Subject: Serving robots for hospital and university restaurants

Dear design office,

We buy jointly for the restaurants of public hospitals and universities, where waiting staff are short at every lunch. We want to tender for a self-driving serving robot with three open shelves. Staff load it, pick a table on its screen, and it drives there and back. We expect to order 1,200 a year.

Each shelf carries 10 kg, 30 kg in all, on a flat, non-slip area at least 400 mm wide and 270 mm deep, with rounded corners. Dishes are up to 150 mm tall. Guests take them while seated, so shelves belong between 450 and 1,100 mm above the floor. The robot should notice when a dish has been taken.

Our narrowest aisles are 700 mm, and the robot must turn round in them. Staff want to see over it, so 1.45 m is the limit in height. It may weigh 70 kg empty.

It drives at 1 m/s, climbs 1:12 ramps with a full load and crosses floor edges of 8 mm. If power fails or someone stops it, it must halt within 0.5 m from full speed on a level floor, which may be wet, and stay put on a ramp. Whichever way it moves, it should slow down for feet and bags before touching them. One person must be able to push a dead robot out of the way.

It works 11 hours on a charge and is full again after 6. Soup gets spilled on it, and it is wiped down daily. ISO 13482 and ISO 13850 apply.

Bidders in this trade usually have machining, welding, sheet metal and assembly of their own. They buy castings, forgings, printed parts, mouldings, rubber, extrusions, glass, wood and electronics from suppliers. All of that is open to you.

Kind regards,
Joint Purchasing, Catering Equipment

The designer's answer:

## What the aisle and the ramp ask for

I plan for 60 kg empty and 90 kg loaded, or 883 N. The hardest drive, floor edges apart, is starting on a 1:12 ramp:

- slope: 883 × 0.083 = 73 N
- acceleration at 0.5 m/s²: 45 N
- rolling at 2%: 18 N

That makes 136 N. For the structure, the worst case is 10 kg at the free edge of every shelf.

## Main choices

| Question | Chosen | Rejected, and why |
|---|---|---|
| Place of the drive wheels | On the centre line; the base turns within a 556 mm circle | 165 mm further back, the far corners sweep 850 mm, too much for a 700 mm aisle |
| Shelf support | One upright at the front, shelves open on three sides | Two side uprights, 60 mm each, add 120 mm of width and stand between the dishes and guests beside the robot |
| Floor contact | Body on four castors, drive wheels sprung down | Wheels fixed in the frame hang free in a dip and lose their grip |
| Drive | Hub motors, direct | A reducer adds noise and wear, and the torque doesn't need it |

The base is a 510 mm rounded square with 184 mm corners. Battery, motors and plates lie in it.

## Wheels that keep their grip

With 165 mm tyres, 136 N needs 136 × 0.0825 / 2 = 5.6 N m a wheel. The motors are rated 6 N m, with 15 N m at peak. At 1 m/s they turn at 116 rpm.

Each wheel trails on a milled arm, 90 mm behind its pivot. A coil-over with 21 mm of preload at 5.1 N/mm gives 107 N at 130 mm from the pivot, so 155 N at the wheel. The weight of motor and arm brings that to about 190 N. In a 5 mm dip about 137 N remain. Rubber buffers end the travel at 5 degrees each way.

The pivot is 54.5 mm high, so forward thrust adds 0.6 of itself to the wheel load. Braking and reversing take the same share away. At a friction of 0.7, grip in that direction is 0.7 × 380 / 1.42 = 187 N.

A 500 N bump acts 32 mm outside the arm and puts about 68 MPa into the flatted 15 mm axle, counted as bored 9.6 mm right through for its leads. Its two 6202 bearings take 250 N each, against a static rating of about 3.7 kN.

The castors bear (883 − 380) / 4 = 126 N each on average. Their springs are preloaded to 166 N, so under an even load the body stands firm. A floor edge or a one-sided load moves them.

## Stopping without power

Spring-applied brakes of 5 N m in both motors hold 2 × 5 / 0.0825 = 121 N against the ramp's 73 N. From 1 m/s they stop 90 kg in 0.37 m, plus reaction time. The stop button has two separate contacts: one cuts the contactor and the brake coils, the other the drivers' enable line. A release button on the neck lifts the brakes from the battery, ahead of the main switch, so a robot that is switched off can be pushed. Once the pack has cut itself off, a backup battery of eight lithium cells beside the contactor takes over. At 20 V both coils draw 2 × 20 / 48 = 0.83 A, so its 1.4 Ah last over an hour. It is changed every five years.

## Three shelves on one spine

The shelves stand at 530, 744 and 958 mm. Each has a mat 443 × 304 mm on its centre lines, with at least 168 mm above it.

A steel channel carries each shelf, 64 mm wide and 25 mm deep at its root. Its load there is 98 N × 365 mm = 36 N m, or about 37 MPa. At the rear screws it is only 17 mm deep, and 98 N × 210 mm = 21 N m gives about 48 MPa. The spine is a 120 × 40 mm aluminium tube with corners thick enough for threads. Its weakest section is the lowest sensor window. There the two upper loads give 77 N m and about 14 MPa.

The foot stands on the middle plate, and an angle ties the spine to the top plate.

## Seeing chairs, feet and missing dishes

The lidar looks through a slot in the base, over about 230 degrees. One depth camera looks forward from the nose, another down from a hood on the upright. Six ultrasonic sensors cover the front and its flanks. Above each shelf, two time-of-flight sensors in the upright watch the dishes; two more look forward. A soft band round the base presses on two switch strips.

## Materials and processes at 1,200 a year

Curved skins repay moulds at this volume. The frame's sheet parts are laser cut, so they need no stamping tools.

| Pieces | Material | Process and what it asks |
|---|---|---|
| Base, upright and head covers, hood | PC-ABS V0 | Injection moulded; walls 2 to 3 mm, draft, slides for side openings |
| Shelves, undercovers | PC-ABS | Injection moulded |
| Deck, slot liner, bumper carrier, sensor retainers | ABS | Injection moulded; wide screw holes in liner and carrier |
| Light guide; nose window | Acrylic; PC | Injection moulded, polished |
| Flat windows | Acrylic | Laser cut |
| Bumper band; port flap | EPDM; silicone | Compression moulded |
| Mats | Silicone | Die cut |
| Three plates | S235, 6, 6 and 4 mm | Laser cut, drilled and tapped in a jig, powder coated |
| Shelf roots and arms | S355 | Laser cut, arms bent, welded, powder coated |
| Seats, pivot brackets, lugs, axle caps, battery bar, foot, angle, neck bracket | S355 | Laser cut, bent where needed, zinc plated |
| Cradle, battery stop, sensor bridge, panel, tabs, camera bracket | DC01 | Laser cut, bent, zinc plated |
| Control box | 5052-H32 | Laser cut, bent |
| Posts; swing arms; shelf carriers | 6061-T6 | Turned; milled; laser cut |
| Spine | 6063-T6 | Extruded, sawn, milled |
| Pins | Stainless 303 | Turned |
| Circuit boards | FR4 | Etched, reflowed |

Bought parts include motors with brakes, castors, coil-overs, both batteries, computer, sensors, display, contactor and switches.

## Power, leads and soup

The battery holds 25.2 V × 25 Ah = 630 Wh. Less the 5% kept in reserve, that allows 54 W over 11 hours. Electronics, contactor and held brakes take about 39 W, so 15 W remain on average for driving and losses. At 5 A it takes 5 hours to charge, plus a slower end.

Motor leads rise through edged windows in the middle plate. Leads for the head, hood camera and shelf sensors run inside the spine. The deck is a shallow dish with a seal round it. Under it, the top plate roofs the boards and is sealed round the spine.

## Building and servicing it

Castors, arms and bumper go onto the bottom plate. The middle plate follows with coil-overs and battery cradle, and the motors are clamped from below. Then come spine, boards, top plate and covers. The shelves go on from the top one down, because their screws enter from below. For a new battery, the deck, the rear shell and one bar come off and the pack slides out.

## Check against the brief

The model that follows still lacks rear sensors, a deeper bumper band, castors further out under a larger base, and ballast or a lower head. They must be in it before release.

| Target | Verdict |
|---|---|
| 10 kg a shelf | Met on stress with the load at the free end: 48 MPa in the arm, which yields at 355 MPa. A load on one side twists the open channel; its stress has to be worked out and the tilt is to be tested, and so is the moulded edge, which overhangs its carrier by 49 mm |
| Area 400 × 270, dishes 150 | Met: 443 × 304, 168 mm |
| Shelves at 450 to 1,100 | Met: 530 to 958 |
| Turn in 700 | Met as drawn: 556. To be worked out again with the larger base and deeper band |
| Height 1.45 m, mass 70 kg | Height met: 1.3 m. Mass 60 kg as drawn; the larger base and any ballast add to it, so it has to be worked out again, then weighed |
| 1 m/s, 1:12 ramp | Speed met: 150 W / 6 N m = 25 rad/s, or 2.1 m/s. Nose first 5.6 of 6 N m as drawn. To be worked out again with the larger base: 90 × 6 / 5.6 = 96 kg loaded uses up the rated torque. Backwards to be tested: grip is 187 N against the 136 N needed; with 14 mm of spring preload it would only equal them |
| 8 mm edge | Forwards to be tested. Backwards from rest probably missed: a rigid castor pair needs about 219 N, grip is 187 N. So the controller turns the robot to take edges and ramps nose first |
| Halt in 0.5 m | Dry: 0.37 m plus reaction, to be tested. Wet, at a friction of 0.4, the brakes' 121 N need 121 / 0.4 + 0.6 × 121 = 375 N on the two wheels. These carry 380 N, so it would be 0.37 m plus reaction there too, also to be tested. But 1% to spare on an assumed friction doesn't show it: the tyre's must be measured wet and the preload worked out from that; with 14 mm of spring preload the wheels would carry 276 N and need 0.51 m. An empty robot's castors bear only (589 − 380) / 4 = 52 N each on average; whether all four stay down in a hard stop has to be checked |
| Hold on a ramp | Met: 121 against 73 N, and nose down the tyres need a friction of 73 / (380 − 0.6 × 73) = 0.22, against 0.4 taken for wet floors |
| Slow before touching | Forwards to be tested; backwards missed, only the bumper senses there. Ultrasonic sensors must cover the rear and its corners too; their number has to be worked out, and whether they notice soft bags has to be tested |
| Push when dead | Met: the pack's reserve lifts the brakes. Once the pack has cut itself off, the backup battery does, with at least 20 V at 1 A, less at most 1 V in its diode, against the 18 V they need. Pushing then takes 18 N on the level |
| 11 h; 6 h charge | Both to be tested; 5 h at full current plus a slower end. Driving loaded takes 18 N × 1 m/s = 18 W before losses, and only 15 W remain: the buyers must say how much of the day it drives, and the pack and its charger be sized for that |
| Taken dishes, spills, daily wiping, both standards | To be tested, the PC-ABS with the buyers' cleaners. For the standards, the risk assessment and the stop circuit's performance level have to be worked out first |

Three more weak spots come with these choices. Down a 1:12 ramp the brakes need 0.94 m from full speed, so the controller holds the robot to 0.6 m/s there, which takes 0.94 × 0.6² = 0.34 m plus reaction. The bumper stands only 6 mm proud of the shell, and at most 2 mm proud of the frame round the nose window: it reports a touch and can't absorb the stop. A deeper soft band must do that, its depth worked out from the speed to which the sensors slow the robot. Empty and braked, a level push of roughly 35 N on the screen may begin to lift castors, because the wheel springs leave them little load. That is an estimate, to be tested early. The castors must stand further out under a larger base. How far has to be worked out: together with the deeper band and some clearance for turning, it must stay within the 144 mm that the aisle leaves beside the turning circle. Even 72 mm further out, castor wheels swivelled inward stand 143 + 72 = 215 mm from the centre, and 589 × 215 / 1,230 = 103 N at screen height tips the empty robot. Someone leaning on the head can push harder, so a label under the screen warns against that. The hazard stays open: the push to withstand under ISO 13482 has to be settled, and ballast or a lower head worked out for it.

design.py (build123d, millimetres) builds the pieces and their assembly, and ends with product, the parts list, where each made piece names the folder of its shop programs. Its other words: bodies: what moves as one, the first standing still; joins: how the copies of a body hold; joints: a tree, each at 0 in the pose drawn; stops: copies that meet at the end of a range; loops: pins that close a linkage; rolls: how it runs on the floor; springs: their two ends; cables: drawn only; order: each copy with the way it comes from, and how far; show: about six seconds of the product at work; along: threaded on before the wire is fixed; limbs: a latch, tab or flap that bends as part of its piece; carries: the load of its use; yearly: how many are made in a year; spec: the ratings, loads, sizes and flows of such a product; drives: what moves each axis; tools: tool points with their payload. Part 1 of 4:

FILE: design.py
"""Three-shelf serving robot: two braked hub motors on sprung arms and four sprung casters under a tapered base, one upright, a touch screen head."""

import functools
import math

from build123d import *


def grid(length, width, x=0, y=0):
    """The four corners of a hole pattern."""
    return [(x + i * length / 2, y + j * width / 2) for i in (-1, 1) for j in (-1, 1)]


def both_sides(points, y=0):
    """Points on the left side, moved out by y, and their mirror images."""
    return [(px, side * (y + py)) for side in (1, -1) for px, py in points]


def both_ends(points):
    return [(way * x, y) for way in (1, -1) for x, y in points]


# Plans with bowed sides: half length, half width, corner radius, bow of the ends, bow of the sides
BASE_PLAN = (255, 255, 184, 4.5, 4.5)
SHELF_PLAN = (205, 250, 125, 7, 8)
HEAD_PLAN = (101, 127, 29, 1, 1.5)

# Mouldings
WALL, THIN_WALL, RIB, DRAFT, SEAM, BOND = 3, 2.7, 1.6, 1, 0.3, 0.1
CLEAR = {2.2: 2.5, 2.9: 3.2, 3: 3.4, 3.5: 4.2, 4: 4.5, 5: 5.5, 6: 6.6}
WIDE_CLEAR = 5  # for M4 in the large mouldings, to take up shrinkage
PILOT = {2.2: 1.7, 2.9: 2.3, 3.5: 2.8}
PITCH = {3: 0.5, 4: 0.7, 5: 0.8, 6: 1}
CLINCH_HOLE = {3: 4.2, 4: 5.4, 5: 6.4, 6: 8.7}
DOWEL, DOWEL_TIGHT, DOWEL_FREE = (4, 10), 3.98, 4.03  # ISO 2338 pin and its two reamed holes
DOWEL_SLOT = (6, 4.2)  # for the second pin of a pair; it points at the first
SEAL_GAP, SEAL_SQUEEZE, SEAL_HEIGHT = 2.4, 0.3, 2.5  # a strip 3 wide, squeezed from both sides

# Base skin; a row is (inset from the plan, height)
BUMPER_FOOT, BUMPER_TOP, DECK_EDGE, DECK_FLOOR = 25, 65, 352, 343
SHELL_FOOT, SHELL_TOP = BUMPER_TOP + 1, 305
SHELL_ROWS = [(6, SHELL_FOOT), (8, 186), (23.5, SHELL_TOP)]
RIM_INSET, DECK_INSET, DISH_INSET, LEDGE_INSET = 29, 36, 56, 76
SLOT_END, SLOT_LOW, SLOT_HIGH, LIGHT_LOW, LIGHT_START = 51, 162, 188, 156, 68
PORT_Z, PORT_HEADINGS, PORT_HOLE = 111, (-73, -35, -5, 5, 35, 73), 15
SIDE_SCREW_HEADING, SIDE_SCREW_Z, SIDE_SCREW_SINK = 91, (112, 295), 1.6
NOSE_Z, NOSE_WINDOW, NOSE_FRAME = 99, (88, 28), (3.5, 243, 253)  # frame: width, root, tip
RIM_HOLE_HEADING, RIM_HOLE_Z, RIM_HOLE, RIM_HOLE_SINK = 135, 339, 2.5, 6
SERVICE_Z, SERVICE_Y, SERVICE_HOLE = 224, 32, 30  # main switch and charging port
FLAP_R, FLAP_T, FLAP_TAB, FLAP_LIFT, ANCHOR_DROP, ANCHOR_HOLE = SERVICE_HOLE / 2 + 3, 1.5, 12, 3, 31, 5
FLANGE_INSET, FLANGE_HEADINGS, FLANGE_EAR, ACCESS_HOLE, VENT_Z = 44, (25, 70), 9, 9, 272
RIM_CUPS = grid(304, 304)
DECK_RIB_PITCH, DECK_LEG, DECK_LEG_GAP = 70, (14, 10.8), 0.5  # leg: outside at its foot, bore at its root
HOOK_HEADINGS, HOOK_WIDTH, HOOK_CATCH, HOOK_BARB = (90, 180, 270), 14, 324, 0.9

# Upright and neck; s runs up the neck's slope from the inner corner, n square to it
UPRIGHT_BACK, UPRIGHT_HALF, UPRIGHT_FOOT, UPRIGHT_DRAFT = 162, 70, 338, 0.6
SEAM_FOOT, SEAM_TOP, SEAM_BEND, FRONT_CROWN = 220, 211, 52, 7
NECK_Z, NECK_SLOPE, NECK_LENGTH, NECK_DEPTH = 1100, 42, 122, 37
STOP_S, STOP_N, STOP_HOLE, STOP_TRAVEL = 104, 13.5, 22.3, 4  # IEC 60947-5-1 panel hole
RELEASE_S, RELEASE_N, RELEASE_HOLE, RELEASE_DEPTH = 50, 17, 16.2, 20  # brake release on the neck's left side
GRILLE_S, KEY_S, KEY_SIZE = 44, 70, (10, 56)
HOOD_TIP, HOOD_TOP, HOOD_HALF, HOOD_LOOK, HOOD_PANE = (246, 1018), 1059, 55, 30, (19, 78)
HOOD_SCREW = (213, 47.5, 1022)
PANE_X, PANE_Z, PANE_SIZE, PANE_T = 216.5, 971, (96, 52), 1.5
FRONT_BOSSES = [(y, z) for z in (420, 660, 875) for y in (-24, 24)]

# Shelves; heights from the rim
SHELF_Z = [530 + 214 * k for k in range(3)]
SHELF_EDGE, SHELF_RECESS, COLLAR, MAT_T = 16, 6, 8, 2
SHELF_RIM, SHELF_LEDGE, SHELF_FLOOR = 10, 14, 28  # insets: the rim's inner edge, the foot of its slope, the mat's pocket
LAND_X, SHELF_LAND_X, LAND_R = 140, 146, 290
CARRIER_TOP, CARRIER_T, BELLY, KEEL_HALF, KEEL_DEPTH, UNDERCOVER_SEAT, UNDERCOVER_INSET = -16, 5, -27, 58, -59, 3, 4
SHELF_BOSSES = grid(190, 280, -15)
EYE_RISE, EYE_Y, EYE_D = 45, 42, 7
EYE_BOSS_Y, EYE_BOSS, EYE_BOSS_HOLE, PANE_FLOOR = 28, 4, 5.3, 1.3
BACK_SCREW_Z = (SHELF_Z[0] - 3.5, SHELF_Z[1] - 3.5, 1085)
BACK_SCREWS = [(y, z) for z in BACK_SCREW_Z for y in (-53, 53)]
BACK_SLOT, BACK_TOE_GAP = (5, CLEAR[3]), 1  # the middle screws locate the back cover; slots under the others and a gap over the rim take up its length

# Head; heights from its back
HEAD_S, HEAD_N, HEAD_DISH, HEAD_DEPTH = 81, 44.5, 20, 52
GLASS_T, LCD = 2, (130, 216, 6)  # 9.2 inch panel
LABEL, LABEL_X = (18, 120, 0.3), 81  # on the glass, below the panel
HEAD_BOSSES, HEAD_JOINT = grid(146, 172), 30
MOUNT_S, MOUNT_PITCH, MOUNT_N, MOUNT_T, NECK_CABLE_S, NECK_SLOT = 62.5, 75, 32, 5, 20, (40, 14)

# Bumper carrier and its switch strips
RING_WALL, RING_LEDGE, RING_FOOT, RING_TOP, BAND_STRETCH = 9.7, 6, 26, 78, 0.2
RING_LIP, GROOVE_FLOOR, BEAD_PLAY = 1.7, BUMPER_TOP - WALL - 3, 0.2  # the groove in the ledge that takes the band's bead
RING_SCREW_HEADINGS, RING_SCREW_INSET = (5, 72), 19.5
STRIP_Z, STRIP_WIDTH, STRIP_T, STRIP_HOLE = 47, 20, 6, 8

# Chassis
BOTTOM_Z, BOTTOM_T, MIDDLE_Z, MIDDLE_T, TOP_T = 30, 6, 190, 6, 4
TOP_Z = SHELL_TOP - WALL - TOP_T
FLOOR_1, FLOOR_2, FLOOR_3 = BOTTOM_Z + BOTTOM_T, MIDDLE_Z + MIDDLE_T, TOP_Z + TOP_T
LIDAR_X, LIDAR_Z, LIDAR_PITCH = 165, 114, 44
LINER_LIP, LINER_INSET = 152, 14
LINER_WALL = [(42, 250), (130, 62)]  # leaves the lidar 230 degrees
LINER_SCREWS = [(x, side * y) for x, y in ((120, 30), (63, 182)) for side in (-1, 1)]
DISPLAY_BOARD_X, DISPLAY_BOARD_Z = -5, 12

# Circuit boards: length, width; holes stand BOARD_EDGE in from the corners
BOARD_T, BOARD_EDGE, BOARD_CORNER, STANDOFF = 1.6, 4.5, 3, 8
BOARD_SIZE = {"power": (100, 140), "driver": (120, 80), "controller": (110, 84), "display": (70, 120), "tof": (100, 16)}
POWER_AT, DRIVER_AT, CONTROLLER_AT, COMPUTER_AT, COMPUTER_PITCH = (-140, 0), (0, 168), (-10, -22), (-10, 0), (90, 95)
PLUG_HEIGHT = 6
PLUGS = {
    "power": {
        "battery": (-34, 52), "charger": (-38, 30), "contactor": (-8, 56), "left": (14, 56), "right": (32, 56), "switch": (18, 27), "coil": (-42, -22), "stop": (-42, -34),
        "key": (41, 30), "fan": (42, 18), "computer": (34, 6), "lidar": (42, -12), "head": (42, -26), "controller": (16, -63),
        "release": (2, 11), "left brake": (44, -37), "right brake": (44, -48), "backup": (-42, 41),
    },
    "driver": {"supply": (-44, -4), "phases": (0, -31), "encoder": (22, 34), "bus": (-22, 34)},
    "controller": {
        "power": (-44, -18), "computer": (-44, 4), "rear bumper": (-44, 20), "left bus": (-20, 35), "right bus": (-20, -35), "range 1": (10, -35), "range 2": (20, -35),
        "range 3": (30, -35), "range 4": (30, 35), "range 5": (20, 35), "range 6": (10, 35), "front bumper": (45, 22), "light": (45, 10), "stop": (45, -4), "tof": (45, -18),
    },
    "display": {"power": (24, 18), "data": (24, -16), "panel": (-20, 0), "speaker": (24, 40), "left antenna": (-26, 44), "right antenna": (-26, -44)},
    "tof": {"in": (-6, 0), "out": (6, 0)},
}

# Drive wheels and their suspension
# Each wheel trails on an arm of its own. Its coil-over gives 107 N at 130 from the pivot; with the wheel's weight that is 190 N on the floor, and 137 N in a dip of 5
# Loaded, the body stands on the four casters, which all stay down at the rated thrust of 145 N and at the brakes' 121 N; the front pair lifts at about 170 N. Empty, a hard stop is to be checked
SIDES = {"left": 1, "right": -1}
WHEEL_D, WHEEL_WIDTH, TRACK, AXLE_D, AXLE_FLAT, AXLE_COLLAR = 165, 45, 390, 15, 6, 22
BRAKE_D, BRAKE_DISC, HUB_BELL = 84, (76, 23, 25), (94, 31)  # disc: diameter, its two faces; bell: diameter, how far it stands out from the tyre's middle
AXLE_Z = WHEEL_D / 2
ARM_Y, ARM_WIDTH, ARM_TOP, ARM_UNDER, ARM_SWING = 145.5, 35, 15.5, -5.7, 5
PIVOT, PIVOT_D, BUSH = (90, -28), 12, (14, 12, 20)  # from the axle, so that the pin's head lies outside the tyre; bush outside, length, flange
DAMPER_EYE, DAMPER_LENGTH, DAMPER_PISTON, DAMPER_PIN_D, FORK, FORK_END = (-40, 4.5), 85, 52, 8, 12.4, -26
DAMPER_REBOUND, DAMPER_BUMP = 12, 16  # stroke each way; the rubber buffer takes the wheel's load before the piston bottoms
SPRING_WIRE, SPRING_D, SPRING_COILS, SPRING_FREE, SPRING_FITTED, SPRING_SEAT = 2.5, 26, 6, 73, 52, 16.5  # 5.1 N/mm; the seat from the lower eye
ARM_CORNERS = [(-52, -4, 3), (-52, ARM_TOP, 8), (40, ARM_TOP, 20), (102, -19, 11), (102, -39, 11), (86, -39, 11), (32, ARM_UNDER, 10), (-33, ARM_UNDER, 10)]
AXLE_SEAT, CAP_T, CAP_LENGTH, CAP_SCREWS = AXLE_D + 0.04, 10, 50, grid(32, 18)
BRACKET_T, BRACKET_GAP, BRACKET_X, BRACKET_LENGTH = 3, ARM_WIDTH + 2.6, PIVOT[0] - 20, 68
BRACKET_SCREWS, BRACKET_DOWELS = grid(28, 14, BRACKET_X), [(BRACKET_X + way * 28, 0) for way in (-1, 1)]
LUG_SCREWS = both_ends([(11, 0)])
BUFFER, BUFFER_Z, REBOUND_BUFFER, REBOUND_BUFFERS = (20, 15, 3), 106.7, (25, 30, 1.5), both_sides([(-44, ARM_Y)])  # diameter, height, edge radius
# Headed pins: diameter, head, grip, groove diameter and width for a DIN 6799 clip
PIVOT_PIN = (PIVOT_D - 0.04, 16, BRACKET_GAP + 2 * BRACKET_T + 0.6, 9, 1.15)
DAMPER_PIN = (DAMPER_PIN_D - 0.04, 12, ARM_WIDTH + 0.3, 6, 0.75)
PIN_HEAD, PIN_TAIL = 2, 3

# Casters
# A preloaded spring keeps each wheel's link on its stop up to 166 N, so the body stands firm; a floor edge lifts the wheel by up to 8, at 24 N/mm
REAR_CASTERS, FRONT_CASTERS = [both_sides([(way * 165, 110)]) for way in (-1, 1)]
CASTERS, CASTER_D, CASTER_TRAIL, CASTER_HEIGHT, CASTER_WELL = REAR_CASTERS + FRONT_CASTERS, 65, 22, 88, 118
LINK_X, LINK_Z, LINK_HALF, LINK_SWING = 20, 40, 14.5, 11
CASTER_SPRING, CASTER_SPRING_X, CASTER_SPRING_Z, SPRING_SPIGOT = (20, 10, 28), 19, 64, (8, 4)  # ISO 10243 medium 20 x 32, 73 N/mm: outside, bore, fitted length
CASTER_SCREWS, SEAT_SCREWS, SEAT_SPARE, SEAT_T = grid(45, 45), grid(20, 154), grid(18, 92), 3

# Frame and what it carries
POST_D, POST_THREAD = 18, (6, 17, 21)  # thread, its depth, drilled depth
POST_HOLE, POST_SPIGOT = 10, (9.9, 3)
LOWER_POSTS, UPPER_POSTS = grid(152, 212), grid(250, 300)
STOP_POSTS, STOP_POST = both_sides([(0, ARM_Y)]), MIDDLE_Z - BUFFER_Z - BUFFER[1]
BATTERY, BATTERY_X, BATTERY_Z, SHEET_T = (210, 160, 80), -107, 109, 2
BATTERY_PAD, PAD_ROOM, BAR_Z, BAR_WIDTH, BAR_T = (110, 20, 6), 4, 166, 24, 4  # the foam is squeezed by a third
BAY_BACK, BAY_FRONT = [BATTERY_X + way * (BATTERY[0] / 2 + PAD_ROOM) for way in (-1, 1)]
CRADLE_SCREWS, BATTERY_STOP_SCREWS, BAR_SCREWS = grid(160, 188, BATTERY_X), both_sides([(BAY_FRONT + 17, 22)]), both_ends([(95, BAR_Z)])
FUSE_AT, FUSE_PITCH = (-135, -100), 36
FUSE_SCREWS = [(FUSE_AT[0], FUSE_AT[1] + way * FUSE_PITCH / 2) for way in (-1, 1)]
BRIDGE_SCREWS = both_sides([(FRONT_CASTERS[0][0] + x, y) for x, y in SEAT_SPARE if y < 0], FRONT_CASTERS[0][1])
NOSE_CAMERA, NOSE_CAMERA_X, HOOD_CAMERA, CAMERA_PITCH = (25, 88, 25), 226, (18, 80, 20), 45
NOSE_CAMERA_SCREWS = [(NOSE_CAMERA_X, side * CAMERA_PITCH / 2) for side in (-1, 1)]
SERVICE_X, SERVICE_SCREWS = -229, [(-212, -52), (-212, 52)]
TAB_HOLES, TAB_GAP = [(-24, 0), (-36, 0)], 0.04
BOX, BOX_T, BOX_SCREWS = (130, 140, 50), 1.5, grid(100, 160, COMPUTER_AT[0])
FAN_AT, FAN_PITCH = (-10, 44), 32
CONTACTOR_AT, CONTACTOR_PITCH = (-125, 98), 54
BACKUP_AT, BACKUP_PITCH, BACKUP_HEIGHT = (-183, 131), 54, 72  # lifts the brakes when the main pack has cut itself off
BACKUP_SCREWS = [(BACKUP_AT[0], BACKUP_AT[1] + way * BACKUP_PITCH / 2) for way in (-1, 1)]
GROMMETS, GROMMET_HOLE = [(88, 0), (-202, -122)], 26
MOTOR_WINDOWS, MOTOR_WINDOW = both_sides([(34, 107)]), (54, 28)  # 51 x 25 inside the edging: the motor's Mini-Fit Sr plug, 34 x 15, passes beside the other leads
TIE_Z, TIE_REACH, TIE_MOUNT_Z = 132, 11.8, 1072
SPINE_BACK, SPINE_FRONT, SPINE_WIDTH, SPINE_WALL, SPINE_PAD, SPINE_TOP = 166, 206, 120, 4, 9, 1095
BOLT_Y = 45
ROOT_Z, ROOT_PLATE, ROOT_SCREWS = -33.5, (108, 38, 6), grid(2 * BOLT_Y, 18)
CARRIER_SCREWS = grid(100, 28, 55)
FOOT_T, FOOT_BOLTS, FOOT_DOWELS, FOOT_SCREWS = 4, grid(60, 168, 109), both_sides([(109, 84)]), grid(2 * BOLT_Y, 58, 0, 249)
CABLE_WINDOW_Z, CABLE_WINDOW, EYE_WINDOW, PLUG_WINDOW = 252, (48, 40), (103, 20), (36, 16)
ANGLE_BOLTS, ANGLE_SCREWS = [(142, -BOLT_Y), (142, BOLT_Y)], [(-BOLT_Y, 322), (BOLT_Y, 322)]
NECK_SCREWS, SPEAKER_SCREWS = grid(84, 22, 0, 1072), [(0, -20), (0, 20)]
CAMERA_BRACKET_T, CAMERA_BRACKET_SCREWS = 1.5, [(-20, 1001), (20, 1001)]
WINDOW_CORNER, DRIVER_HOLE, CAMERA_CABLE_Z = 5.5, 10, 1042


def sin(degrees):
    return math.sin(math.radians(degrees))


def cos(degrees):
    return math.cos(math.radians(degrees))


def tan(degrees):
    return math.tan(math.radians(degrees))


def board_holes(board, x=0, y=0):
    length, width = BOARD_SIZE[board]
    return [(-EYE_BOSS_Y, 0), (EYE_BOSS_Y, 0)] if board == "tof" else grid(length - 2 * BOARD_EDGE, width - 2 * BOARD_EDGE, x, y)


def facing(point, way):
    """A place whose z axis points that way."""
    return Plane(origin=point, z_dir=way).location


def rounded(*corners):
    """A polygon; a third number rounds that corner."""
    points = [Vector(c[0], c[1]) for c in corners]
    clockwise = sum(a.cross(b).Z for a, b in zip(points, points[1:] + points[:1])) < 0
    face = Face(Wire.make_polygon(points[::-1] if clockwise else points))
    for corner, point in zip(corners, points):
        if len(corner) == 3:
            face = face.fillet_2d(corner[2], [face.vertices().sort_by_distance(point)[0]])
    return face


def bent(t, *line):
    """The section of a bent sheet that lies to the left of the line; the inside radius is one thickness."""
    points = [Vector(*p) for p in line]
    left = [Vector(0, 0, 1).cross(b - a).normalized() for a, b in zip(points, points[1:])]
    near, far = [line[0]], [tuple(points[0] + left[0] * t)[:2]]
    for point, a, b in zip(points[1:], left, left[1:]):
        across = point + (a + b) * (t / (1 + a.dot(b)))
        turns_left = a.cross(b).Z > 0
        near.append((point.X, point.Y, 2 * t if turns_left else t))
        far.append((across.X, across.Y, t if turns_left else 2 * t))
    return rounded(*near, line[-1], tuple(points[-1] + left[-1] * t)[:2], *far[::-1])


def outline(plan, inset=0):
    """A plan of eight tangent arcs, set in evenly."""
    half_x, half_y, corner, bow_x, bow_y = plan
    cx, cy, r = half_x - corner - bow_x, half_y - corner - bow_y, corner - inset
    first, last = 2 * math.degrees(math.atan(bow_x / cy)), 90 - 2 * math.degrees(math.atan(bow_y / cx))
    a, m, b = [(cx + r * cos(t), cy + r * sin(t)) for t in (first, 45, last)]
    half = [(a[0], -a[1]), (half_x - inset, 0), a, m, b, (0, half_y - inset), (-b[0], b[1]), (-m[0], m[1])]
    points = half + [(-x, -y) for x, y in half] + half[:1]
    return Face(Wire([Edge.make_three_point_arc(*points[k : k + 3]) for k in range(0, 16, 2)]))


def tiers(plan, *rows):
    """A solid through rows (inset, height) of a plan; a third number blends that edge."""
    flank = [e for e in rounded((999, rows[0][1]), *rows, (999, rows[-1][1])).edges() if e.center().X < 300]
    ends = sorted((e @ t for e in flank for t in (0, 1)), key=lambda p: p.Y)
    faces = [Pos(0, 0, p.Y) * outline(plan, p.X) for p in (ends[0], ends[-1])]
    for arc in outline(plan).edges():
        inward = arc.arc_center - arc @ 0
        section = Plane(arc @ 0, inward, inward.cross(Vector(0, 0, 1)))
        faces += [Face.revolve(section * e, math.degrees(arc.length / arc.radius), Axis(arc.arc_center, (0, 0, 1))) for e in flank]
    return Solid(Shell(faces))


def block(x, y, z, mode=Mode.ADD):
    """A box between limits."""
    with Locations((min(x), min(y), min(z))):
        return Box(abs(x[1] - x[0]), abs(y[1] - y[0]), abs(z[1] - z[0]), align=Align.MIN, mode=mode)


def rod(d, z0, z1, mode=Mode.ADD):
    """A cylinder between two heights."""
    with Locations((0, 0, (z0 + z1) / 2)):
        return Cylinder(d / 2, abs(z1 - z0), mode=mode)


def boss(d, tip, root, mode=Mode.ADD, draft=DRAFT):
    """A drafted boss or core pin, d across at its tip."""
    radii = (d / 2, d / 2 + abs(root - tip) * tan(draft))
    with Locations((0, 0, (tip + root) / 2)):
        return Cone(*(radii if tip < root else radii[::-1]), abs(root - tip), mode=mode)


def pilot(screw, floor, mouth):
    """A deep, drafted hole for a thread-forming screw."""
    boss(PILOT[screw] - 0.2, floor, mouth, Mode.SUBTRACT, 0.6)


def holes(d, points, plane=Plane.XY, depth=400):
    """Holes square to a plane, reaching depth to either side of it."""
    with Locations(*[plane.location * Pos(*p) for p in points]):
        Cylinder(d / 2, 2 * depth, mode=Mode.SUBTRACT)


def dowel_seats(hole, slot, z, t):
    """Through a sheet that lies at z: a reamed hole that locates it on one dowel, and a slot that clocks it on the other."""
    holes(DOWEL_FREE, [hole])
    with BuildSketch(Plane((*slot, z), Vector(hole) - Vector(slot), (0, 0, 1)), mode=Mode.PRIVATE) as section:
        SlotOverall(*DOWEL_SLOT)
    extrude(section.sketch, t, mode=Mode.SUBTRACT)


def shell_inset(z):
    """How far the white wall stands inside the base's plan at a height."""
    (i0, z0), (i1, z1) = SHELL_ROWS[:2] if z <= SHELL_ROWS[1][1] else SHELL_ROWS[1:]
    return i0 + (i1 - i0) * (z - z0) / (z1 - z0)


def on_plan(heading, inset):
    """The point of the base's plan that faces that heading."""
    half, _, corner, bow, _ = BASE_PLAN
    c = half - corner - bow
    square = 90 * round(heading / 90)
    if abs(heading - square) < 2 * math.degrees(math.atan(bow / c)):
        back = (c * c - bow * bow) / (2 * bow) - c
        x, y, r = -back * cos(square), -back * sin(square), half + back - inset
    else:
        x, y, r = math.copysign(c, cos(heading)), math.copysign(c, sin(heading)), corner - inset
    return x + r * cos(heading), y + r * sin(heading)


def on_shell(heading, z):
    """A place on the white wall, its z axis pointing out."""
    return facing((*on_plan(heading, shell_inset(z)), z), (cos(heading), sin(heading), shell_inset(z + 1) - shell_inset(z)))


def neck(s, n):
    """x and z of a point of the neck."""
    return UPRIGHT_BACK - s * cos(NECK_SLOPE) + n * sin(NECK_SLOPE), NECK_Z + s * sin(NECK_SLOPE) + n * cos(NECK_SLOPE)


def neck_plane(s, n):
    """A plane along the neck: x down the slope, z out of the screen."""
    x, z = neck(s, n)
    return Plane((x, 0, z), (cos(NECK_SLOPE), 0, -sin(NECK_SLOPE)), (sin(NECK_SLOPE), 0, cos(NECK_SLOPE)))


def upright_half(x):
    """Half the width of the upright's drafted back cover."""
    return UPRIGHT_HALF - (SEAM_FOOT - x) * tan(UPRIGHT_DRAFT)


HEAD = neck_plane(HEAD_S, HEAD_N).location
STOP_X, STOP_Z = neck(STOP_S, STOP_N)
STOP_WAY = (-sin(UPRIGHT_DRAFT), -cos(UPRIGHT_DRAFT), 0)
STOP = facing((STOP_X, -upright_half(STOP_X), STOP_Z), STOP_WAY)
RELEASE_X, RELEASE_Z = neck(RELEASE_S, RELEASE_N)
RELEASE_WAY = (-sin(UPRIGHT_DRAFT), cos(UPRIGHT_DRAFT), 0)
RELEASE = facing((RELEASE_X, upright_half(RELEASE_X), RELEASE_Z), RELEASE_WAY)
# The hood's lower face: x toward its tip, z into the hood
HOOD = Plane(Pos(HOOD_TIP[0], 0, HOOD_TIP[1]) * Rot(0, -HOOD_LOOK, 0) * Pos(-16.5, 0, 0))
HOOD_SCREWS = [facing((HOOD_SCREW[0], side * HOOD_SCREW[1], HOOD_SCREW[2]), (-1, 0, 0)) for side in (-1, 1)]
FLANGE_SCREWS = [on_plan(side * heading, FLANGE_INSET + 2) for heading in FLANGE_HEADINGS for side in (-1, 1)]
SIDE_SCREWS = [on_shell(side * SIDE_SCREW_HEADING, z) for side in (-1, 1) for z in SIDE_SCREW_Z]
PORTS = [on_shell(heading, PORT_Z) for heading in PORT_HEADINGS]
RING_SCREWS = both_ends(both_sides([on_plan(heading, RING_SCREW_INSET) for heading in RING_SCREW_HEADINGS]))
RIM_LEAN = (RIM_INSET - SHELL_ROWS[-1][0]) / (DECK_EDGE - SHELL_TOP - SEAM)
RIM_HOLES = [
    facing((*on_plan(heading, RIM_INSET - RIM_LEAN * (DECK_EDGE - RIM_HOLE_Z)), RIM_HOLE_Z), (cos(heading), sin(heading), RIM_LEAN))
    for heading in (RIM_HOLE_HEADING, -RIM_HOLE_HEADING)
]


# ---------------------------------------------------------------- Base covers


def shell_body(depth=0, foot=SHELL_FOOT, top=SHELL_TOP):
    """The white base as a solid, or what lies a depth under its skin."""
    crease = SHELL_ROWS[1][1]
    heights = [foot, crease, top] if foot < crease < top else [foot, top]
    return tiers(BASE_PLAN, *[(shell_inset(z) + depth, z) for z in heights])


def half_shell(way):
    """Wall and screwing flange of the front (1) or rear (-1) shell; the rear one laps over the front one."""
    with BuildPart() as shell:
        add(shell_body())
        add(shell_body(WALL, SHELL_FOOT - 1, SHELL_TOP - WALL), mode=Mode.SUBTRACT)
        with BuildSketch():
            add(outline(BASE_PLAN, FLANGE_INSET))
            with Locations(*both_ends(FLANGE_SCREWS)):
                Circle(FLANGE_EAR, mode=Mode.SUBTRACT)
        extrude(amount=DECK_EDGE, mode=Mode.SUBTRACT)
        block((-way * 300, -4 if way > 0 else -SEAM), (-300, 300), (0, DECK_EDGE), Mode.SUBTRACT)
        with BuildPart(mode=Mode.SUBTRACT):
            block((-4 - SEAM, 0), (-300, 300), (BUMPER_TOP, SHELL_TOP + 1))
            add(shell_body(WALL / 2 + way * 0.1, BUMPER_TOP - 1, SHELL_TOP + 2), mode=Mode.SUBTRACT if way > 0 else Mode.INTERSECT)
        holes(WIDE_CLEAR, [(way * x, y) for x, y in FLANGE_SCREWS])
    return shell.part


def lidar_slot():
    """The slot with its bevelled round ends, and the seat of the light guide."""
    with BuildPart() as slot:
        for y, flared in ((-300, True), (-246, True), (-241, False), (241, False), (246, True), (300, True)):
            low, end = (LIGHT_LOW, SLOT_END - 5) if flared else (SLOT_LOW, SLOT_END)
            with BuildSketch(Plane.XZ.offset(y)):
                with Locations((end + 200, (low + SLOT_HIGH) / 2)):
                    SlotOverall(400, SLOT_HIGH - low)
        loft(ruled=True)
        block((LIGHT_START, 400), (-300, 300), (LIGHT_LOW, SLOT_LOW + 1))
    return slot.part


def nose_opening(grow=0):
    with BuildPart() as opening:
        with BuildSketch(Plane.YZ.offset(235)):
            with Locations((0, NOSE_Z)):
                RectangleRounded(NOSE_WINDOW[0] + 2 * grow, NOSE_WINDOW[1] + 2 * grow, 7 + grow)
        extrude(amount=100)
    return opening.part


def front_moulding():
    width, root, tip = NOSE_FRAME
    seat = Plane((root, 0, NOSE_Z), (0, 1, 0), (1, 0, 0))
    with BuildPart() as shell:
        add(half_shell(1))
        add(lidar_slot(), mode=Mode.SUBTRACT)
        with BuildPart():  # raised frame round the nose window
            with BuildSketch(seat):
                RectangleRounded(NOSE_WINDOW[0] + 2 * width, NOSE_WINDOW[1] + 2 * width, 7 + width)
            extrude(amount=tip - root, taper=8)
            add(shell_body(WALL / 2), mode=Mode.SUBTRACT)
        with BuildSketch(seat):
            RectangleRounded(*NOSE_WINDOW, 7)
        extrude(amount=tip - root, taper=-DRAFT, mode=Mode.SUBTRACT)
    return shell.part


def make_front_shell():
    with BuildPart() as shell:
        add(front_moulding())
        with Locations(*PORTS):
            rod(PORT_HOLE, -6, 6, Mode.SUBTRACT)
    return shell.part


def rear_openings():
    """Main switch, charging port, the anchor of its flap and air outlet"""
    with BuildPart() as openings:
        with BuildSketch(Plane.YZ.offset(-220)):
            with Locations((-SERVICE_Y, SERVICE_Z), (SERVICE_Y, SERVICE_Z)):
                Circle(SERVICE_HOLE / 2)
            with Locations((SERVICE_Y, SERVICE_Z - ANCHOR_DROP)):
                Circle(ANCHOR_HOLE / 2)
            with Locations((0, VENT_Z)):
                with GridLocations(46, 9, 2, 5):
                    SlotOverall(40, 4)
        extrude(amount=-100)
    return openings.part


def make_rear_shell():
    with BuildPart() as shell:
        add(half_shell(-1))
        add(rear_openings(), mode=Mode.SUBTRACT)
        with Locations(*SIDE_SCREWS):
            rod(CLEAR[3], -6, 6, Mode.SUBTRACT)
            boss(7.4, -SIDE_SCREW_SINK, 6, Mode.SUBTRACT, 10)
        block((-8, 0), (-300, 300), (BUMPER_TOP, SHELL_FOOT + 2.5), Mode.SUBTRACT)  # pry notch
    return shell.part


def make_nose_window():
    low, high = NOSE_Z - 25, NOSE_Z + 25
    with BuildPart() as window:
        add(shell_body(0.5, low, high))
        add(nose_opening(-0.2), mode=Mode.INTERSECT)
        with BuildPart():  # bonding flange
            add(shell_body(WALL + BOND, low, high))
            add(nose_opening(5), mode=Mode.INTERSECT)
        add(shell_body(WALL + 2, low, high), mode=Mode.SUBTRACT)
        with BuildPart(mode=Mode.SUBTRACT):
            add(shell_body(2.5, low, high))
            add(nose_opening(-2.2), mode=Mode.INTERSECT)
    return window.part


def make_light_guide():
    face = shell_inset(LIGHT_LOW)
    with BuildPart() as guide:
        add(tiers(BASE_PLAN, (face, LIGHT_LOW + BOND), (face + 0.1, LIGHT_LOW + 2), (face + 2.6, SLOT_LOW)))
        add(tiers(BASE_PLAN, (face + 4.2, LIGHT_LOW - 1), (face + 4, SLOT_LOW + 1)), mode=Mode.SUBTRACT)
        split(bisect_by=Plane.YZ.offset(LIGHT_START + SEAM))
    return guide.part


def liner_sector(back, z0, z1):
    """What lies ahead of the liner's back wall, which leans by its draft; back moves it rearward."""
    sections = []
    for z in (z0, z1):
        left = [(x - back - (z - SLOT_LOW) * tan(1.5), y) for x, y in LINER_WALL]
        corners = [(300, left[0][1]), *left, *[(x, -y) for x, y in left[::-1]], (300, -left[0][1])]
        sections.append(Wire.make_polygon([(x, y, z) for x, y in corners]))
    return Solid.make_loft(sections, ruled=True)


def make_slot_liner():
    floor = SLOT_LOW - THIN_WALL
    with BuildPart() as liner:
        add(liner_sector(THIN_WALL, LINER_LIP, MIDDLE_Z))
        add(liner_sector(18, MIDDLE_Z - THIN_WALL, MIDDLE_Z))
        add(liner_sector(0, SLOT_LOW, MIDDLE_Z + 1), mode=Mode.SUBTRACT)
        add(tiers(BASE_PLAN, (LINER_INSET, LINER_LIP), (LINER_INSET + 40 * tan(DRAFT), LINER_LIP + 40)), mode=Mode.INTERSECT)
        add(tiers(BASE_PLAN, (LINER_INSET + 2.3, LINER_LIP - 1), (LINER_INSET + 2.6, floor)), mode=Mode.SUBTRACT)
        holes(56, [(LIDAR_X, 0)])
        holes(WIDE_CLEAR, LINER_SCREWS)
    return liner.part


def upright_notch(front):
    """Room for the upright, open as far as front."""
    block((UPRIGHT_BACK - 0.5, front), (-UPRIGHT_HALF - 0.5, UPRIGHT_HALF + 0.5), (-100, 400), Mode.SUBTRACT)


def deck_dish(drop, edge=DECK_INSET, top=DECK_EDGE + 5):
    """What lies above the deck's dished face, lowered by drop."""
    return tiers(BASE_PLAN, (DISH_INSET, DECK_FLOOR - drop, 20), (edge, DECK_EDGE - 0.5 - drop), (edge - 0.2, top))


def rim_moulding():
    ledge = DECK_FLOOR - WALL
    foot = SHELL_ROWS[-1][0]
    with BuildPart() as rim:
        add(tiers(BASE_PLAN, (foot, SHELL_TOP + SEAM), (RIM_INSET, DECK_EDGE, 4)))
        with BuildPart(mode=Mode.SUBTRACT):
            add(tiers(BASE_PLAN, (foot + WALL, SHELL_TOP), (RIM_INSET + WALL - 0.4, DECK_EDGE - WALL - 0.5)))
            add(tiers(BASE_PLAN, (DISH_INSET - 1, ledge - WALL), (DECK_INSET - 1.5, DECK_EDGE - 6.3), (DECK_INSET - 2.6, DECK_EDGE - WALL)), mode=Mode.SUBTRACT)
            add(tiers(BASE_PLAN, (LEDGE_INSET - 2.3, HOOK_CATCH), (LEDGE_INSET - 2.7, ledge)), mode=Mode.SUBTRACT)
        add(deck_dish(WALL), mode=Mode.SUBTRACT)
        add(tiers(BASE_PLAN, (LEDGE_INSET, HOOK_CATCH - 1), (LEDGE_INSET - 0.3, ledge + 1)), mode=Mode.SUBTRACT)
        with Locations(*RIM_CUPS):
            boss(13, FLOOR_3, ledge - 1)
            boss(8.6, FLOOR_3 + WALL, ledge + 1, Mode.SUBTRACT)
        holes(WIDE_CLEAR, RIM_CUPS)
        holes(ACCESS_HOLE, both_ends(FLANGE_SCREWS))  # over the shells' screws
        upright_notch(SEAM_FOOT - 2)
    return rim.part


def make_deck_rim():
    with BuildPart() as rim:
        add(rim_moulding())
        with Locations(*RIM_HOLES):
            CounterSinkHole(RIM_HOLE / 2, RIM_HOLE_SINK / 2, WALL + 1, 90)
    return rim.part


def deck_plan(gap):
    """The field inside the rim and behind the upright, a gap clear of both."""
    with BuildSketch() as plan:
        add(outline(BASE_PLAN, DECK_INSET + gap))
        back, half, flare = UPRIGHT_BACK - gap, upright_half(UPRIGHT_BACK) + gap, upright_half(300) + gap
        add(rounded((back, -half, 4 + gap), (300, -flare), (300, flare), (back, half, 4 + gap)), mode=Mode.SUBTRACT)
    return plan.face()


def make_deck():
    under, land = DECK_FLOOR - WALL, DECK_EDGE - 1
    lip = BASE_PLAN[0] - LEDGE_INSET - 0.2
    with BuildPart() as deck:
        add(deck_dish(WALL))
        extrude(deck_plan(SEAL_GAP), land, mode=Mode.INTERSECT)
        with BuildPart(mode=Mode.SUBTRACT):  # the dish curves round a land at the upright
            add(deck_dish(0))
            with Locations((LAND_X + LAND_R, 0, DECK_FLOOR + 4)):
                Cone(LAND_R + 12, LAND_R - 8, 10, mode=Mode.SUBTRACT)
        with BuildPart(mode=Mode.SUBTRACT):
            with Locations((LAND_X + LAND_R, 0, land - WALL - 5)):
                Cone(LAND_R + 13, LAND_R - 7, 10)
        for turn in (0, 90):  # ribs
            with BuildSketch(Plane.XY.offset(under).rotated((0, 0, turn))):
                with GridLocations(0, DECK_RIB_PITCH, 1, 4):
                    Rectangle(300, RIB)
            extrude(amount=-8, taper=DRAFT)
        with GridLocations(DECK_RIB_PITCH, DECK_RIB_PITCH, 4, 4):  # hollow legs lead a load onto the top plate
            boss(DECK_LEG[0], FLOOR_3 + DECK_LEG_GAP, under, draft=0.6)
            boss(DECK_LEG[1], under, FLOOR_3, Mode.SUBTRACT, 0.6)
        for heading in HOOK_HEADINGS:  # snap hooks under the rim's lip, with 45 degree release ramps
            with BuildSketch(Plane.XZ.rotated((0, 0, heading))):
                barb = [(0, 0.1), (HOOK_BARB, 0.1 - HOOK_BARB), (HOOK_BARB, -1.4), (-0.5, -4.5), (-1.6, -4.5)]
                add(rounded((lip, under), *[(lip + out, HOOK_CATCH + rise) for out, rise in barb], (lip - 2, under)))
            extrude(amount=HOOK_WIDTH / 2, both=True)
    return deck.part


def make_bumper():
    """A soft band. It hangs by its beaded flange, and a touch from any side presses it onto a switch strip."""
    bead = RING_LEDGE + RING_LIP + BEAD_PLAY
    with BuildPart() as bumper:
        add(tiers(BASE_PLAN, (0, BUMPER_FOOT), (0.7, BUMPER_TOP, 5)))
        add(tiers(BASE_PLAN, (WALL, BUMPER_FOOT - 1), (WALL + 0.65, BUMPER_TOP - WALL, 2)), mode=Mode.SUBTRACT)
        add(tiers(BASE_PLAN, (bead + 0.1, GROOVE_FLOOR + BEAD_PLAY), (bead, BUMPER_TOP - 1)))  # bead
        extrude(outline(BASE_PLAN, RING_WALL + BAND_STRETCH), RING_TOP, mode=Mode.SUBTRACT)
    return bumper.part


def ring_inset(z):
    """The bumper carrier's outer face, drafted both ways from its groove."""
    return RING_WALL + abs(GROOVE_FLOOR - z) * tan(0.7)


def carrier_moulding():
    ledge, foot, inside = BUMPER_TOP - WALL, FLOOR_1 + WALL, RING_WALL + WALL + 0.5
    with BuildPart() as ring:
        add(tiers(BASE_PLAN, (RING_LEDGE + 0.1, GROOVE_FLOOR - RING_LIP), (RING_LEDGE, ledge)))
        add(tiers(BASE_PLAN, (RING_LEDGE + RING_LIP + 0.1, GROOVE_FLOOR), (RING_LEDGE + RING_LIP, ledge + 1)), mode=Mode.SUBTRACT)
        add(tiers(BASE_PLAN, *[(ring_inset(z), z) for z in (FLOOR_1, GROOVE_FLOOR, RING_TOP - 3)], (RING_WALL + 1, RING_TOP)))
        add(tiers(BASE_PLAN, (inside, foot), (inside - 0.4, RING_TOP + 1)), mode=Mode.SUBTRACT)
        with BuildSketch():  # the foot flange keeps clear of the casters, their seats and the motors' hubs
            add(outline(BASE_PLAN, RING_FOOT))
            with Locations(*CASTERS):
                Circle(CASTER_WELL / 2)
                Rectangle(44, 180)
            RectangleRounded(HUB_BELL[0] + 20, TRACK + 2 * (HUB_BELL[1] + 7), 8)
            add(outline(BASE_PLAN, inside), mode=Mode.INTERSECT)
        extrude(amount=foot, mode=Mode.SUBTRACT)
        holes(CLEAR[5], RING_SCREWS)  # wide for M4, to take up shrinkage
    return ring.part


def make_bumper_carrier():
    """Carries the band and its switch strips, and backs the foot of the shells against kicks"""
    with BuildPart() as ring:
        add(carrier_moulding())
        holes(STRIP_HOLE, [(0, STRIP_Z)], Plane.YZ)
    return ring.part


def make_port_flap():
    """Soft plug over the charging port, with a finger tab above and a tether below"""
    behind, stem = -WALL - SEAM, ANCHOR_HOLE / 2
    with BuildPart() as flap:
        with BuildSketch():
            Circle(FLAP_R)
            Rectangle(ANCHOR_DROP, 6, align=(Align.MIN, Align.CENTER))
            with Locations((ANCHOR_DROP, 0)):
                Circle(stem + 2)
        extrude(amount=FLAP_T)
        with BuildSketch(Plane.XZ):
            with Locations((-FLAP_R, 0)):
                add(rounded((2, 0), (0, 0), (-3, FLAP_LIFT), (-FLAP_TAB, FLAP_LIFT), (-FLAP_TAB, FLAP_LIFT + 2, 1), (-2, FLAP_LIFT + 2, 2), (2, FLAP_T)))
        extrude(amount=7, both=True)
        rod(SERVICE_HOLE, behind, 0)
        rod(SERVICE_HOLE + 1.4, -5, behind)  # bead behind the wall
        rod(SERVICE_HOLE - 3, -5, 0, Mode.SUBTRACT)
        chamfer(flap.edges().group_by(Axis.Z)[0].sort_by(SortBy.RADIUS)[-1], 1)
        with Locations((ANCHOR_DROP, 0)):  # barbed anchor
            add(turned((0, 0), (stem, 0), (stem, behind - 0.3), (stem + 1, behind - 0.3), (stem + 1, behind - 0.8), (stem - 0.7, behind - 3), (0, behind - 3)))
    return flap.part


# ---------------------------------------------------------------- Upright covers


def seam_corners(past=0):
    """The seam between the upright's covers, from the deck to the neck's end, run on by past at both ends."""
    knee = NECK_Z + (NECK_DEPTH - (SEAM_TOP - UPRIGHT_BACK) * sin(NECK_SLOPE)) / cos(NECK_SLOPE)
    lean = (SEAM_FOOT - SEAM_TOP) / (knee - DECK_EDGE)
    return [(SEAM_FOOT + lean * past, DECK_EDGE - past), (SEAM_TOP, knee, SEAM_BEND), neck(NECK_LENGTH + past, NECK_DEPTH)]


def seam_x(z):
    (x0, z0), (x1, z1, _), _ = seam_corners()
    return x0 + (x1 - x0) * (z - z0) / (z1 - z0)


def ahead_of_seam():
    corners = seam_corners(150)
    with BuildPart() as ahead:
        with BuildSketch(Plane.XZ):
            add(rounded(*corners, (400, corners[-1][1]), (400, corners[0][1])))
        extrude(amount=150, both=True)
    return ahead.part


def upright_body(depth=0):
    """Upright and neck from behind, running on past the seam; the neck ends in a barrel round the stop button."""
    side = rounded((UPRIGHT_BACK, 200), (UPRIGHT_BACK, NECK_Z, 8), (*neck(81, 0), 3), (STOP_X - 25, STOP_Z - 24, 23), (STOP_X - 25, STOP_Z + 14, 23), neck(NECK_LENGTH, NECK_DEPTH), (300, 1300), (300, 200))
    with BuildPart() as body:
        with BuildSketch(Plane.XZ):
            add(side)
            if depth:
                offset(amount=-depth, kind=Kind.INTERSECTION)
        extrude(amount=80, both=True)
        with BuildSketch():
            add(rounded(*[(x, way * (upright_half(x) - depth)) for x, way in ((0, -1), (320, -1), (320, 1), (0, 1))]))
        extrude(amount=1400, mode=Mode.INTERSECT)
        flanks = body.faces().sort_by(Axis.Y)
        fillet([e for face in (flanks[0], flanks[-1]) for e in face.edges() if e.center().X < 220], 4 - depth)
    return body.part


def key_opening(grow):
    with BuildPart() as opening:
        with BuildSketch(neck_plane(KEY_S, 0)):
            SlotOverall(KEY_SIZE[1] + grow, KEY_SIZE[0] + grow, rotation=90)
        extrude(amount=THIN_WALL)
    return opening.part

def make_upright_back():
    inside = Plane.YZ.offset(UPRIGHT_BACK + THIN_WALL)
    with BuildPart() as cover:
        add(upright_body())
        add(upright_body(THIN_WALL), mode=Mode.SUBTRACT)
        add(ahead_of_seam(), mode=Mode.SUBTRACT)
        with BuildSketch(Plane.XZ):  # the foot dips behind the rim
            add(rounded((150, 100), (150, UPRIGHT_FOOT + 1), (SEAM_FOOT - 3, UPRIGHT_FOOT), (SEAM_FOOT - 3, DECK_EDGE + BACK_TOE_GAP), (320, DECK_EDGE + BACK_TOE_GAP), (320, 100)))
        extrude(amount=80, both=True, mode=Mode.SUBTRACT)
        with Locations(*[inside.location * Pos(*p) for p in BACK_SCREWS]):
            boss(8, SPINE_BACK - inside.origin.X, -1)
        with Locations(*[inside.location * Pos(y, z + EYE_RISE) for z in SHELF_Z for y in (-EYE_BOSS_Y, EYE_BOSS_Y)]):
            boss(5, EYE_BOSS, -1)
            rod(PILOT[2.2], -1.4, EYE_BOSS, Mode.SUBTRACT)
        holes(CLEAR[3], [(y, z) for y, z in BACK_SCREWS if z == BACK_SCREW_Z[1]], inside, 5)
        with BuildSketch(inside):
            with Locations(*[(y, z) for y, z in BACK_SCREWS if z != BACK_SCREW_Z[1]]):
                SlotOverall(*BACK_SLOT, rotation=90)
        extrude(amount=5, both=True, mode=Mode.SUBTRACT)
        holes(EYE_D, [(y, z + EYE_RISE) for z in SHELF_Z for y in (-EYE_Y, EYE_Y)], inside, 5)
        with BuildSketch(inside):  # windows for the shelf roots
            with Locations(*[(0, z + ROOT_Z) for z in SHELF_Z]):
                RectangleRounded(ROOT_PLATE[0] + 2, ROOT_PLATE[1] + 2, 3)
        extrude(amount=5, both=True, mode=Mode.SUBTRACT)
        with BuildSketch(inside):  # speaker grille
            with Locations((0, neck(GRILLE_S, 0)[1])):
                with GridLocations(33, 4.6, 3, 5):
                    SlotOverall(30, 2)
        extrude(amount=-60, mode=Mode.SUBTRACT)
        add(key_opening(0.4), mode=Mode.SUBTRACT)
        with Locations(STOP):
            rod(STOP_HOLE, -5, 5, Mode.SUBTRACT)
        with Locations(RELEASE):
            rod(RELEASE_HOLE, -5, 5, Mode.SUBTRACT)
    return cover.part


def front_body(depth=0, past=0, behind=0):
    """The crowned front of upright and neck: up the seam, round its bend and along the neck."""
    foot, knee, end = [Vector(c[0], 0, c[1]) for c in seam_corners(past)]
    up, back = (knee - foot).normalized(), (end - knee).normalized()
    turn = up.get_angle(back)
    reach = SEAM_BEND * tan(turn / 2)
    start = Plane(knee - up * reach, (0, 1, 0), -up)
    hinge = Axis(start.from_local_coords((0, -SEAM_BEND)), (0, -1, 0))
    half, edge = UPRIGHT_HALF - depth, FRONT_CROWN - 3 - depth
    with BuildPart() as body:
        with BuildSketch(start, mode=Mode.PRIVATE) as section:
            with BuildLine():
                crown = ThreePointArc((-UPRIGHT_HALF + 5, edge), (0, FRONT_CROWN - depth), (UPRIGHT_HALF - 5, edge))
                TangentArc(crown @ 1, (half, 0), tangent=crown % 1)
                TangentArc(crown @ 0, (-half, 0), tangent=-(crown % 0))
                Polyline((half, 0), *([(half, -behind), (-half, -behind)] if behind else []), (-half, 0))
            make_face()
        extrude(section.sketch, (knee - foot).length - reach, dir=-up)
        revolve(section.sketch.faces(), hinge, turn)
        extrude(section.sketch.rotate(hinge, turn), (end - knee).length - reach, dir=back)
    return body.part


def make_upright_front():
    pane_seat = Plane.YZ.offset(PANE_X)
    with BuildPart() as cover:
        add(front_body(past=-SEAM))
        add(front_body(THIN_WALL, 5, 2), mode=Mode.SUBTRACT)
        with BuildPart():  # the window's floor and the bosses
            with BuildSketch(pane_seat.offset(-THIN_WALL)):
                with Locations((0, PANE_Z)):
                    RectangleRounded(PANE_SIZE[0] + 4, PANE_SIZE[1] + 4, 5)
            extrude(amount=8)
            with Locations(*[Plane.YZ.location * Pos(*p) for p in FRONT_BOSSES]):
                boss(7, SPINE_FRONT, 235, draft=0.6)
            with Locations(*HOOD_SCREWS):
                boss(7, 0, -8)
            add(front_body(1, behind=20), mode=Mode.INTERSECT)
        with BuildSketch(pane_seat):
            with Locations((0, PANE_Z)):
                RectangleRounded(PANE_SIZE[0] + 0.6, PANE_SIZE[1] + 0.6, 3.3)
        extrude(amount=8, mode=Mode.SUBTRACT)
        holes(EYE_D, [(-EYE_Y, PANE_Z), (EYE_Y, PANE_Z)], pane_seat, 5)
        with BuildSketch(pane_seat.offset(-PANE_FLOOR)):  # a pocket brings the sensors to 0.3 behind the pane
            with Locations((0, PANE_Z)):
                Rectangle(BOARD_SIZE["tof"][0] + 1, BOARD_SIZE["tof"][1] + 2)
        extrude(amount=-THIN_WALL, mode=Mode.SUBTRACT)
        with Locations(*[pane_seat.location * Pos(y, PANE_Z, -PANE_FLOOR) for y in (-EYE_BOSS_Y, EYE_BOSS_Y)]):
            boss(5, -EYE_BOSS, 1)
            rod(PILOT[2.2], -EYE_BOSS, PANE_FLOOR, Mode.SUBTRACT)
        for y, z in FRONT_BOSSES:
            with Locations(Plane.YZ.location * Pos(y, z)):
                pilot(3.5, seam_x(z) + 4.4, SPINE_FRONT)
        with Locations(*HOOD_SCREWS):
            rod(CLEAR[2.9], -10, 1, Mode.SUBTRACT)
        with BuildSketch(Plane.YZ):  # openings under the hood and under the head
            with Locations((0, HOOD_TIP[1] + 6)):
                RectangleRounded(83, 37, 2)
            with Locations((0, neck(MOUNT_S - 2, NECK_DEPTH + 5)[1])):
                RectangleRounded(96, 70, 5)
        extrude(amount=300, mode=Mode.SUBTRACT)
    return cover.part


def hood_body(depth=0):
    x, z = HOOD_TIP
    rise = (HOOD_TOP - z) / 30
    with BuildPart() as body:
        with BuildSketch(Plane.XZ):
            add(rounded((x, z), (x - 50, z + 50 * rise), (x - 50, z - 50 * tan(HOOD_LOOK))))
            if depth:
                offset(amount=-depth)
        extrude(amount=60, both=True)
        with BuildSketch():
            add(rounded((190, -HOOD_HALF - 0.5 + depth), (250, -HOOD_HALF + 0.5 + depth), (250, HOOD_HALF - 0.5 - depth), (190, HOOD_HALF + 0.5 - depth)))
        extrude(amount=1200, mode=Mode.INTERSECT)
        fillet(body.edges().filter_by_position(Axis.X, 205, 300), 2.6 - depth)
    return body.part


def hood_opening():
    """The rebated window in the hood's lower face."""
    with BuildPart() as opening:
        for rows in (((-1, 1.5), (1, 0.2)), ((0.5, -1.2), (2.5, -2.5))):
            for depth, grow in rows:
                with BuildSketch(HOOD.offset(depth)):
                    RectangleRounded(HOOD_PANE[0] + 2 * grow, HOOD_PANE[1] + 2 * grow, 3 + grow)
            loft(ruled=True)
    return opening.part


def make_camera_hood():
    with BuildPart() as hood:
        add(hood_body())
        with BuildPart(mode=Mode.SUBTRACT):
            add(hood_body(2))
            with Locations(*HOOD_SCREWS):
                boss(5.8, 0, -40, Mode.SUBTRACT, 0.6)
        add(front_body(behind=30), mode=Mode.SUBTRACT)
        with Locations(*HOOD_SCREWS):
            pilot(2.9, -16, 0)
        add(hood_opening(), mode=Mode.SUBTRACT)
    return hood.part


def make_hood_window():
    with BuildPart() as pane:
        with BuildSketch():
            RectangleRounded(*HOOD_PANE, 3)
        extrude(amount=1)
    return pane.part


def make_front_window():
    with BuildPart() as pane:
        with BuildSketch():
            RectangleRounded(*PANE_SIZE, 3)
        extrude(amount=PANE_T)
    return pane.part


def make_sensor_window():
    with BuildPart() as pane:
        rod(EYE_D - 0.1, 0, PANE_T)
    return pane.part


def make_sensor_retainer():
    """A cup over a boss; it holds a ToF board flat on the cover, its sensors 0.2 behind their windows"""
    with BuildPart() as cup:
        boss(8, EYE_BOSS, 0)
        boss(EYE_BOSS_HOLE, EYE_BOSS - BOARD_T + 0.1, 0, Mode.SUBTRACT)
        holes(CLEAR[2.2], [(0, 0)])
    return cup.part


# ---------------------------------------------------------------- Shelves


def shelf_recess(depth=0):
    """The field of a shelf: a slope down to a flat ledge, then the mat's pocket, all curving round a land at the upright; depth gives its underside."""
    ledge = MAT_T - SHELF_RECESS - depth
    rows = [(SHELF_FLOOR - 0.4 * depth, ledge - MAT_T), (SHELF_FLOOR - 0.5 - 0.9 * depth, ledge), (SHELF_LEDGE - 0.4 * depth, ledge), (SHELF_RIM - 1 - 0.4 * depth, 1 - depth)]
    with BuildPart() as recess:
        add(tiers(SHELF_PLAN, *rows))
        with Locations((SHELF_LAND_X + LAND_R, 0)):
            add(turned((0, rows[0][1]), *[(LAND_R + inset - SHELF_RIM, z) for inset, z in rows], (0, rows[-1][1])), mode=Mode.SUBTRACT)
    return recess.part


def shelf_collar(*rows):
    """A solid round the upright, through rows (distance from it, height)."""
    with BuildPart() as collar:
        for gap, z in rows:
            with BuildSketch(Plane.XY.offset(z)):
                with Locations((UPRIGHT_BACK + 50, 0)):
                    RectangleRounded(100 + 2 * gap, 2 * (UPRIGHT_HALF + gap), 3 + gap)
        loft(ruled=True)
    return collar.part


def make_shelf():
    under = -SHELF_RECESS - WALL
    with BuildPart() as shelf:
        add(tiers(SHELF_PLAN, (0, -SHELF_EDGE), (1, 0, 4)))
        with BuildPart():
            add(shelf_collar((11, -5), (10, 0), (5.5, 2.5), (3, COLLAR)))
            add(tiers(SHELF_PLAN, (1.2, -6), (2, COLLAR + 1)), mode=Mode.INTERSECT)
        add(shelf_recess(), mode=Mode.SUBTRACT)
        with BuildPart(mode=Mode.SUBTRACT):
            add(tiers(SHELF_PLAN, (WALL - 0.1, -SHELF_EDGE - 1), (WALL + 0.8, -WALL, 2)))
            with BuildPart():
                add(shelf_collar((10, -WALL - 0.5), (3.4, 0.4), (0.4, COLLAR - 2)))
                add(tiers(SHELF_PLAN, (WALL + 2, -6), (WALL + 2.5, COLLAR)), mode=Mode.INTERSECT)
            add(shelf_recess(WALL), mode=Mode.SUBTRACT)
        add(shelf_collar((1, -SHELF_EDGE - 1), (0.5, COLLAR + 1)), mode=Mode.SUBTRACT)
        for turn, length, pitch, count in ((0, 270, 70, 5), (90, 400, 65, 3)):  # ribs
            with BuildSketch(Plane((-15, 0, under)).rotated((0, 0, turn))):
                with GridLocations(0, pitch, 1, count):
                    Rectangle(length, RIB)
            extrude(amount=CARRIER_TOP - under, taper=DRAFT)
        with Locations(*SHELF_BOSSES):
            boss(7.4, CARRIER_TOP, under + 1)
            rod(PILOT[3.5], CARRIER_TOP, under + 1.6, Mode.SUBTRACT)
    return shelf.part


def make_mat():
    with BuildPart() as mat:
        with BuildSketch() as plan:
            add(outline(SHELF_PLAN, SHELF_FLOOR + 0.5))
            with Locations((SHELF_LAND_X + LAND_R, 0)):
                Circle(LAND_R + SHELF_FLOOR - SHELF_RIM + 0.5, mode=Mode.SUBTRACT)
            fillet(plan.vertices().group_by(Axis.X)[-1], 8)
        extrude(amount=MAT_T)
    return mat.part


def undercover_body(depth=0, top=THIN_WALL - SHELF_EDGE):
    """The belly of a shelf with the keel that hides its arm."""
    with BuildPart() as body:
        with BuildSketch(Plane.XZ):
            add(rounded((-100, BELLY + 3 + depth), (-42, KEEL_DEPTH + 19 + depth, 60), (140, KEEL_DEPTH + 9 + depth, 30), (UPRIGHT_BACK + 6, KEEL_DEPTH - 3 + depth), (UPRIGHT_BACK + 6, top), (-100, top)))
        extrude(amount=70, both=True)
        with BuildSketch(Plane.YZ):
            add(rounded((depth - KEEL_HALF, -60), (KEEL_HALF - depth, -60), (KEEL_HALF + 3 - depth, 0), (depth - KEEL_HALF - 3, 0)))
        extrude(amount=200, both=True, mode=Mode.INTERSECT)
        edge = UNDERCOVER_INSET - 2 * depth  # 1 clear of the shelf's skirt, and tapered to lead in
        add(tiers(SHELF_PLAN, (55, BELLY + depth), (edge, depth - SHELF_EDGE), (edge + 0.8, top)))
    return body.part


def make_undercover():
    seat = CARRIER_TOP - CARRIER_T
    with BuildPart() as cover:
        add(undercover_body(top=WALL - SHELF_EDGE - 0.5))
        add(undercover_body(WALL, -5), mode=Mode.SUBTRACT)
        with Locations(*SHELF_BOSSES):
            boss(13, seat, BELLY + 1)
            boss(8.4, seat - UNDERCOVER_SEAT, BELLY - 1, Mode.SUBTRACT)
        holes(CLEAR[3.5], SHELF_BOSSES)
        upright_notch(300)
    return cover.part


# ---------------------------------------------------------------- Head


def head_dish(depth=0, past=0):
    blends = (22 + 0.2 * depth, depth, 16 - depth), (5.5 + 0.75 * depth, 9 + 0.75 * depth, 16 - depth)
    return tiers(HEAD_PLAN, *blends, (depth + 0.05, HEAD_DISH - 2 + 0.3 * depth), (depth, HEAD_DISH + past))


def make_head_back():
    mounts = grid(MOUNT_PITCH, MOUNT_PITCH, HEAD_S - MOUNT_S)
    with BuildPart() as back:
        add(head_dish())
        with BuildPart(mode=Mode.SUBTRACT):
            add(head_dish(THIN_WALL, 1))
            with Locations(*HEAD_BOSSES):
                boss(12.4, HEAD_JOINT, 0, Mode.SUBTRACT)
        with Locations(*HEAD_BOSSES):
            boss(12.4, HEAD_JOINT, HEAD_DISH)
            boss(8, HEAD_JOINT - THIN_WALL, -1, Mode.SUBTRACT)
        holes(CLEAR[3.5], HEAD_BOSSES)
        with Locations(*mounts):
            boss(13, MOUNT_N - HEAD_N, 1)
            boss(8.6, MOUNT_N - HEAD_N + WALL, THIN_WALL + 1, Mode.SUBTRACT)
        holes(CLEAR[4], mounts)
        with Locations(*board_holes("display", DISPLAY_BOARD_X)):
            boss(6, DISPLAY_BOARD_Z, 1)
            pilot(2.9, THIN_WALL, DISPLAY_BOARD_Z)
        with BuildSketch():  # cable way
            with Locations((HEAD_S - NECK_CABLE_S, 0)):
                SlotOverall(*NECK_SLOT, rotation=90)
        extrude(amount=5, mode=Mode.SUBTRACT)
    return back.part
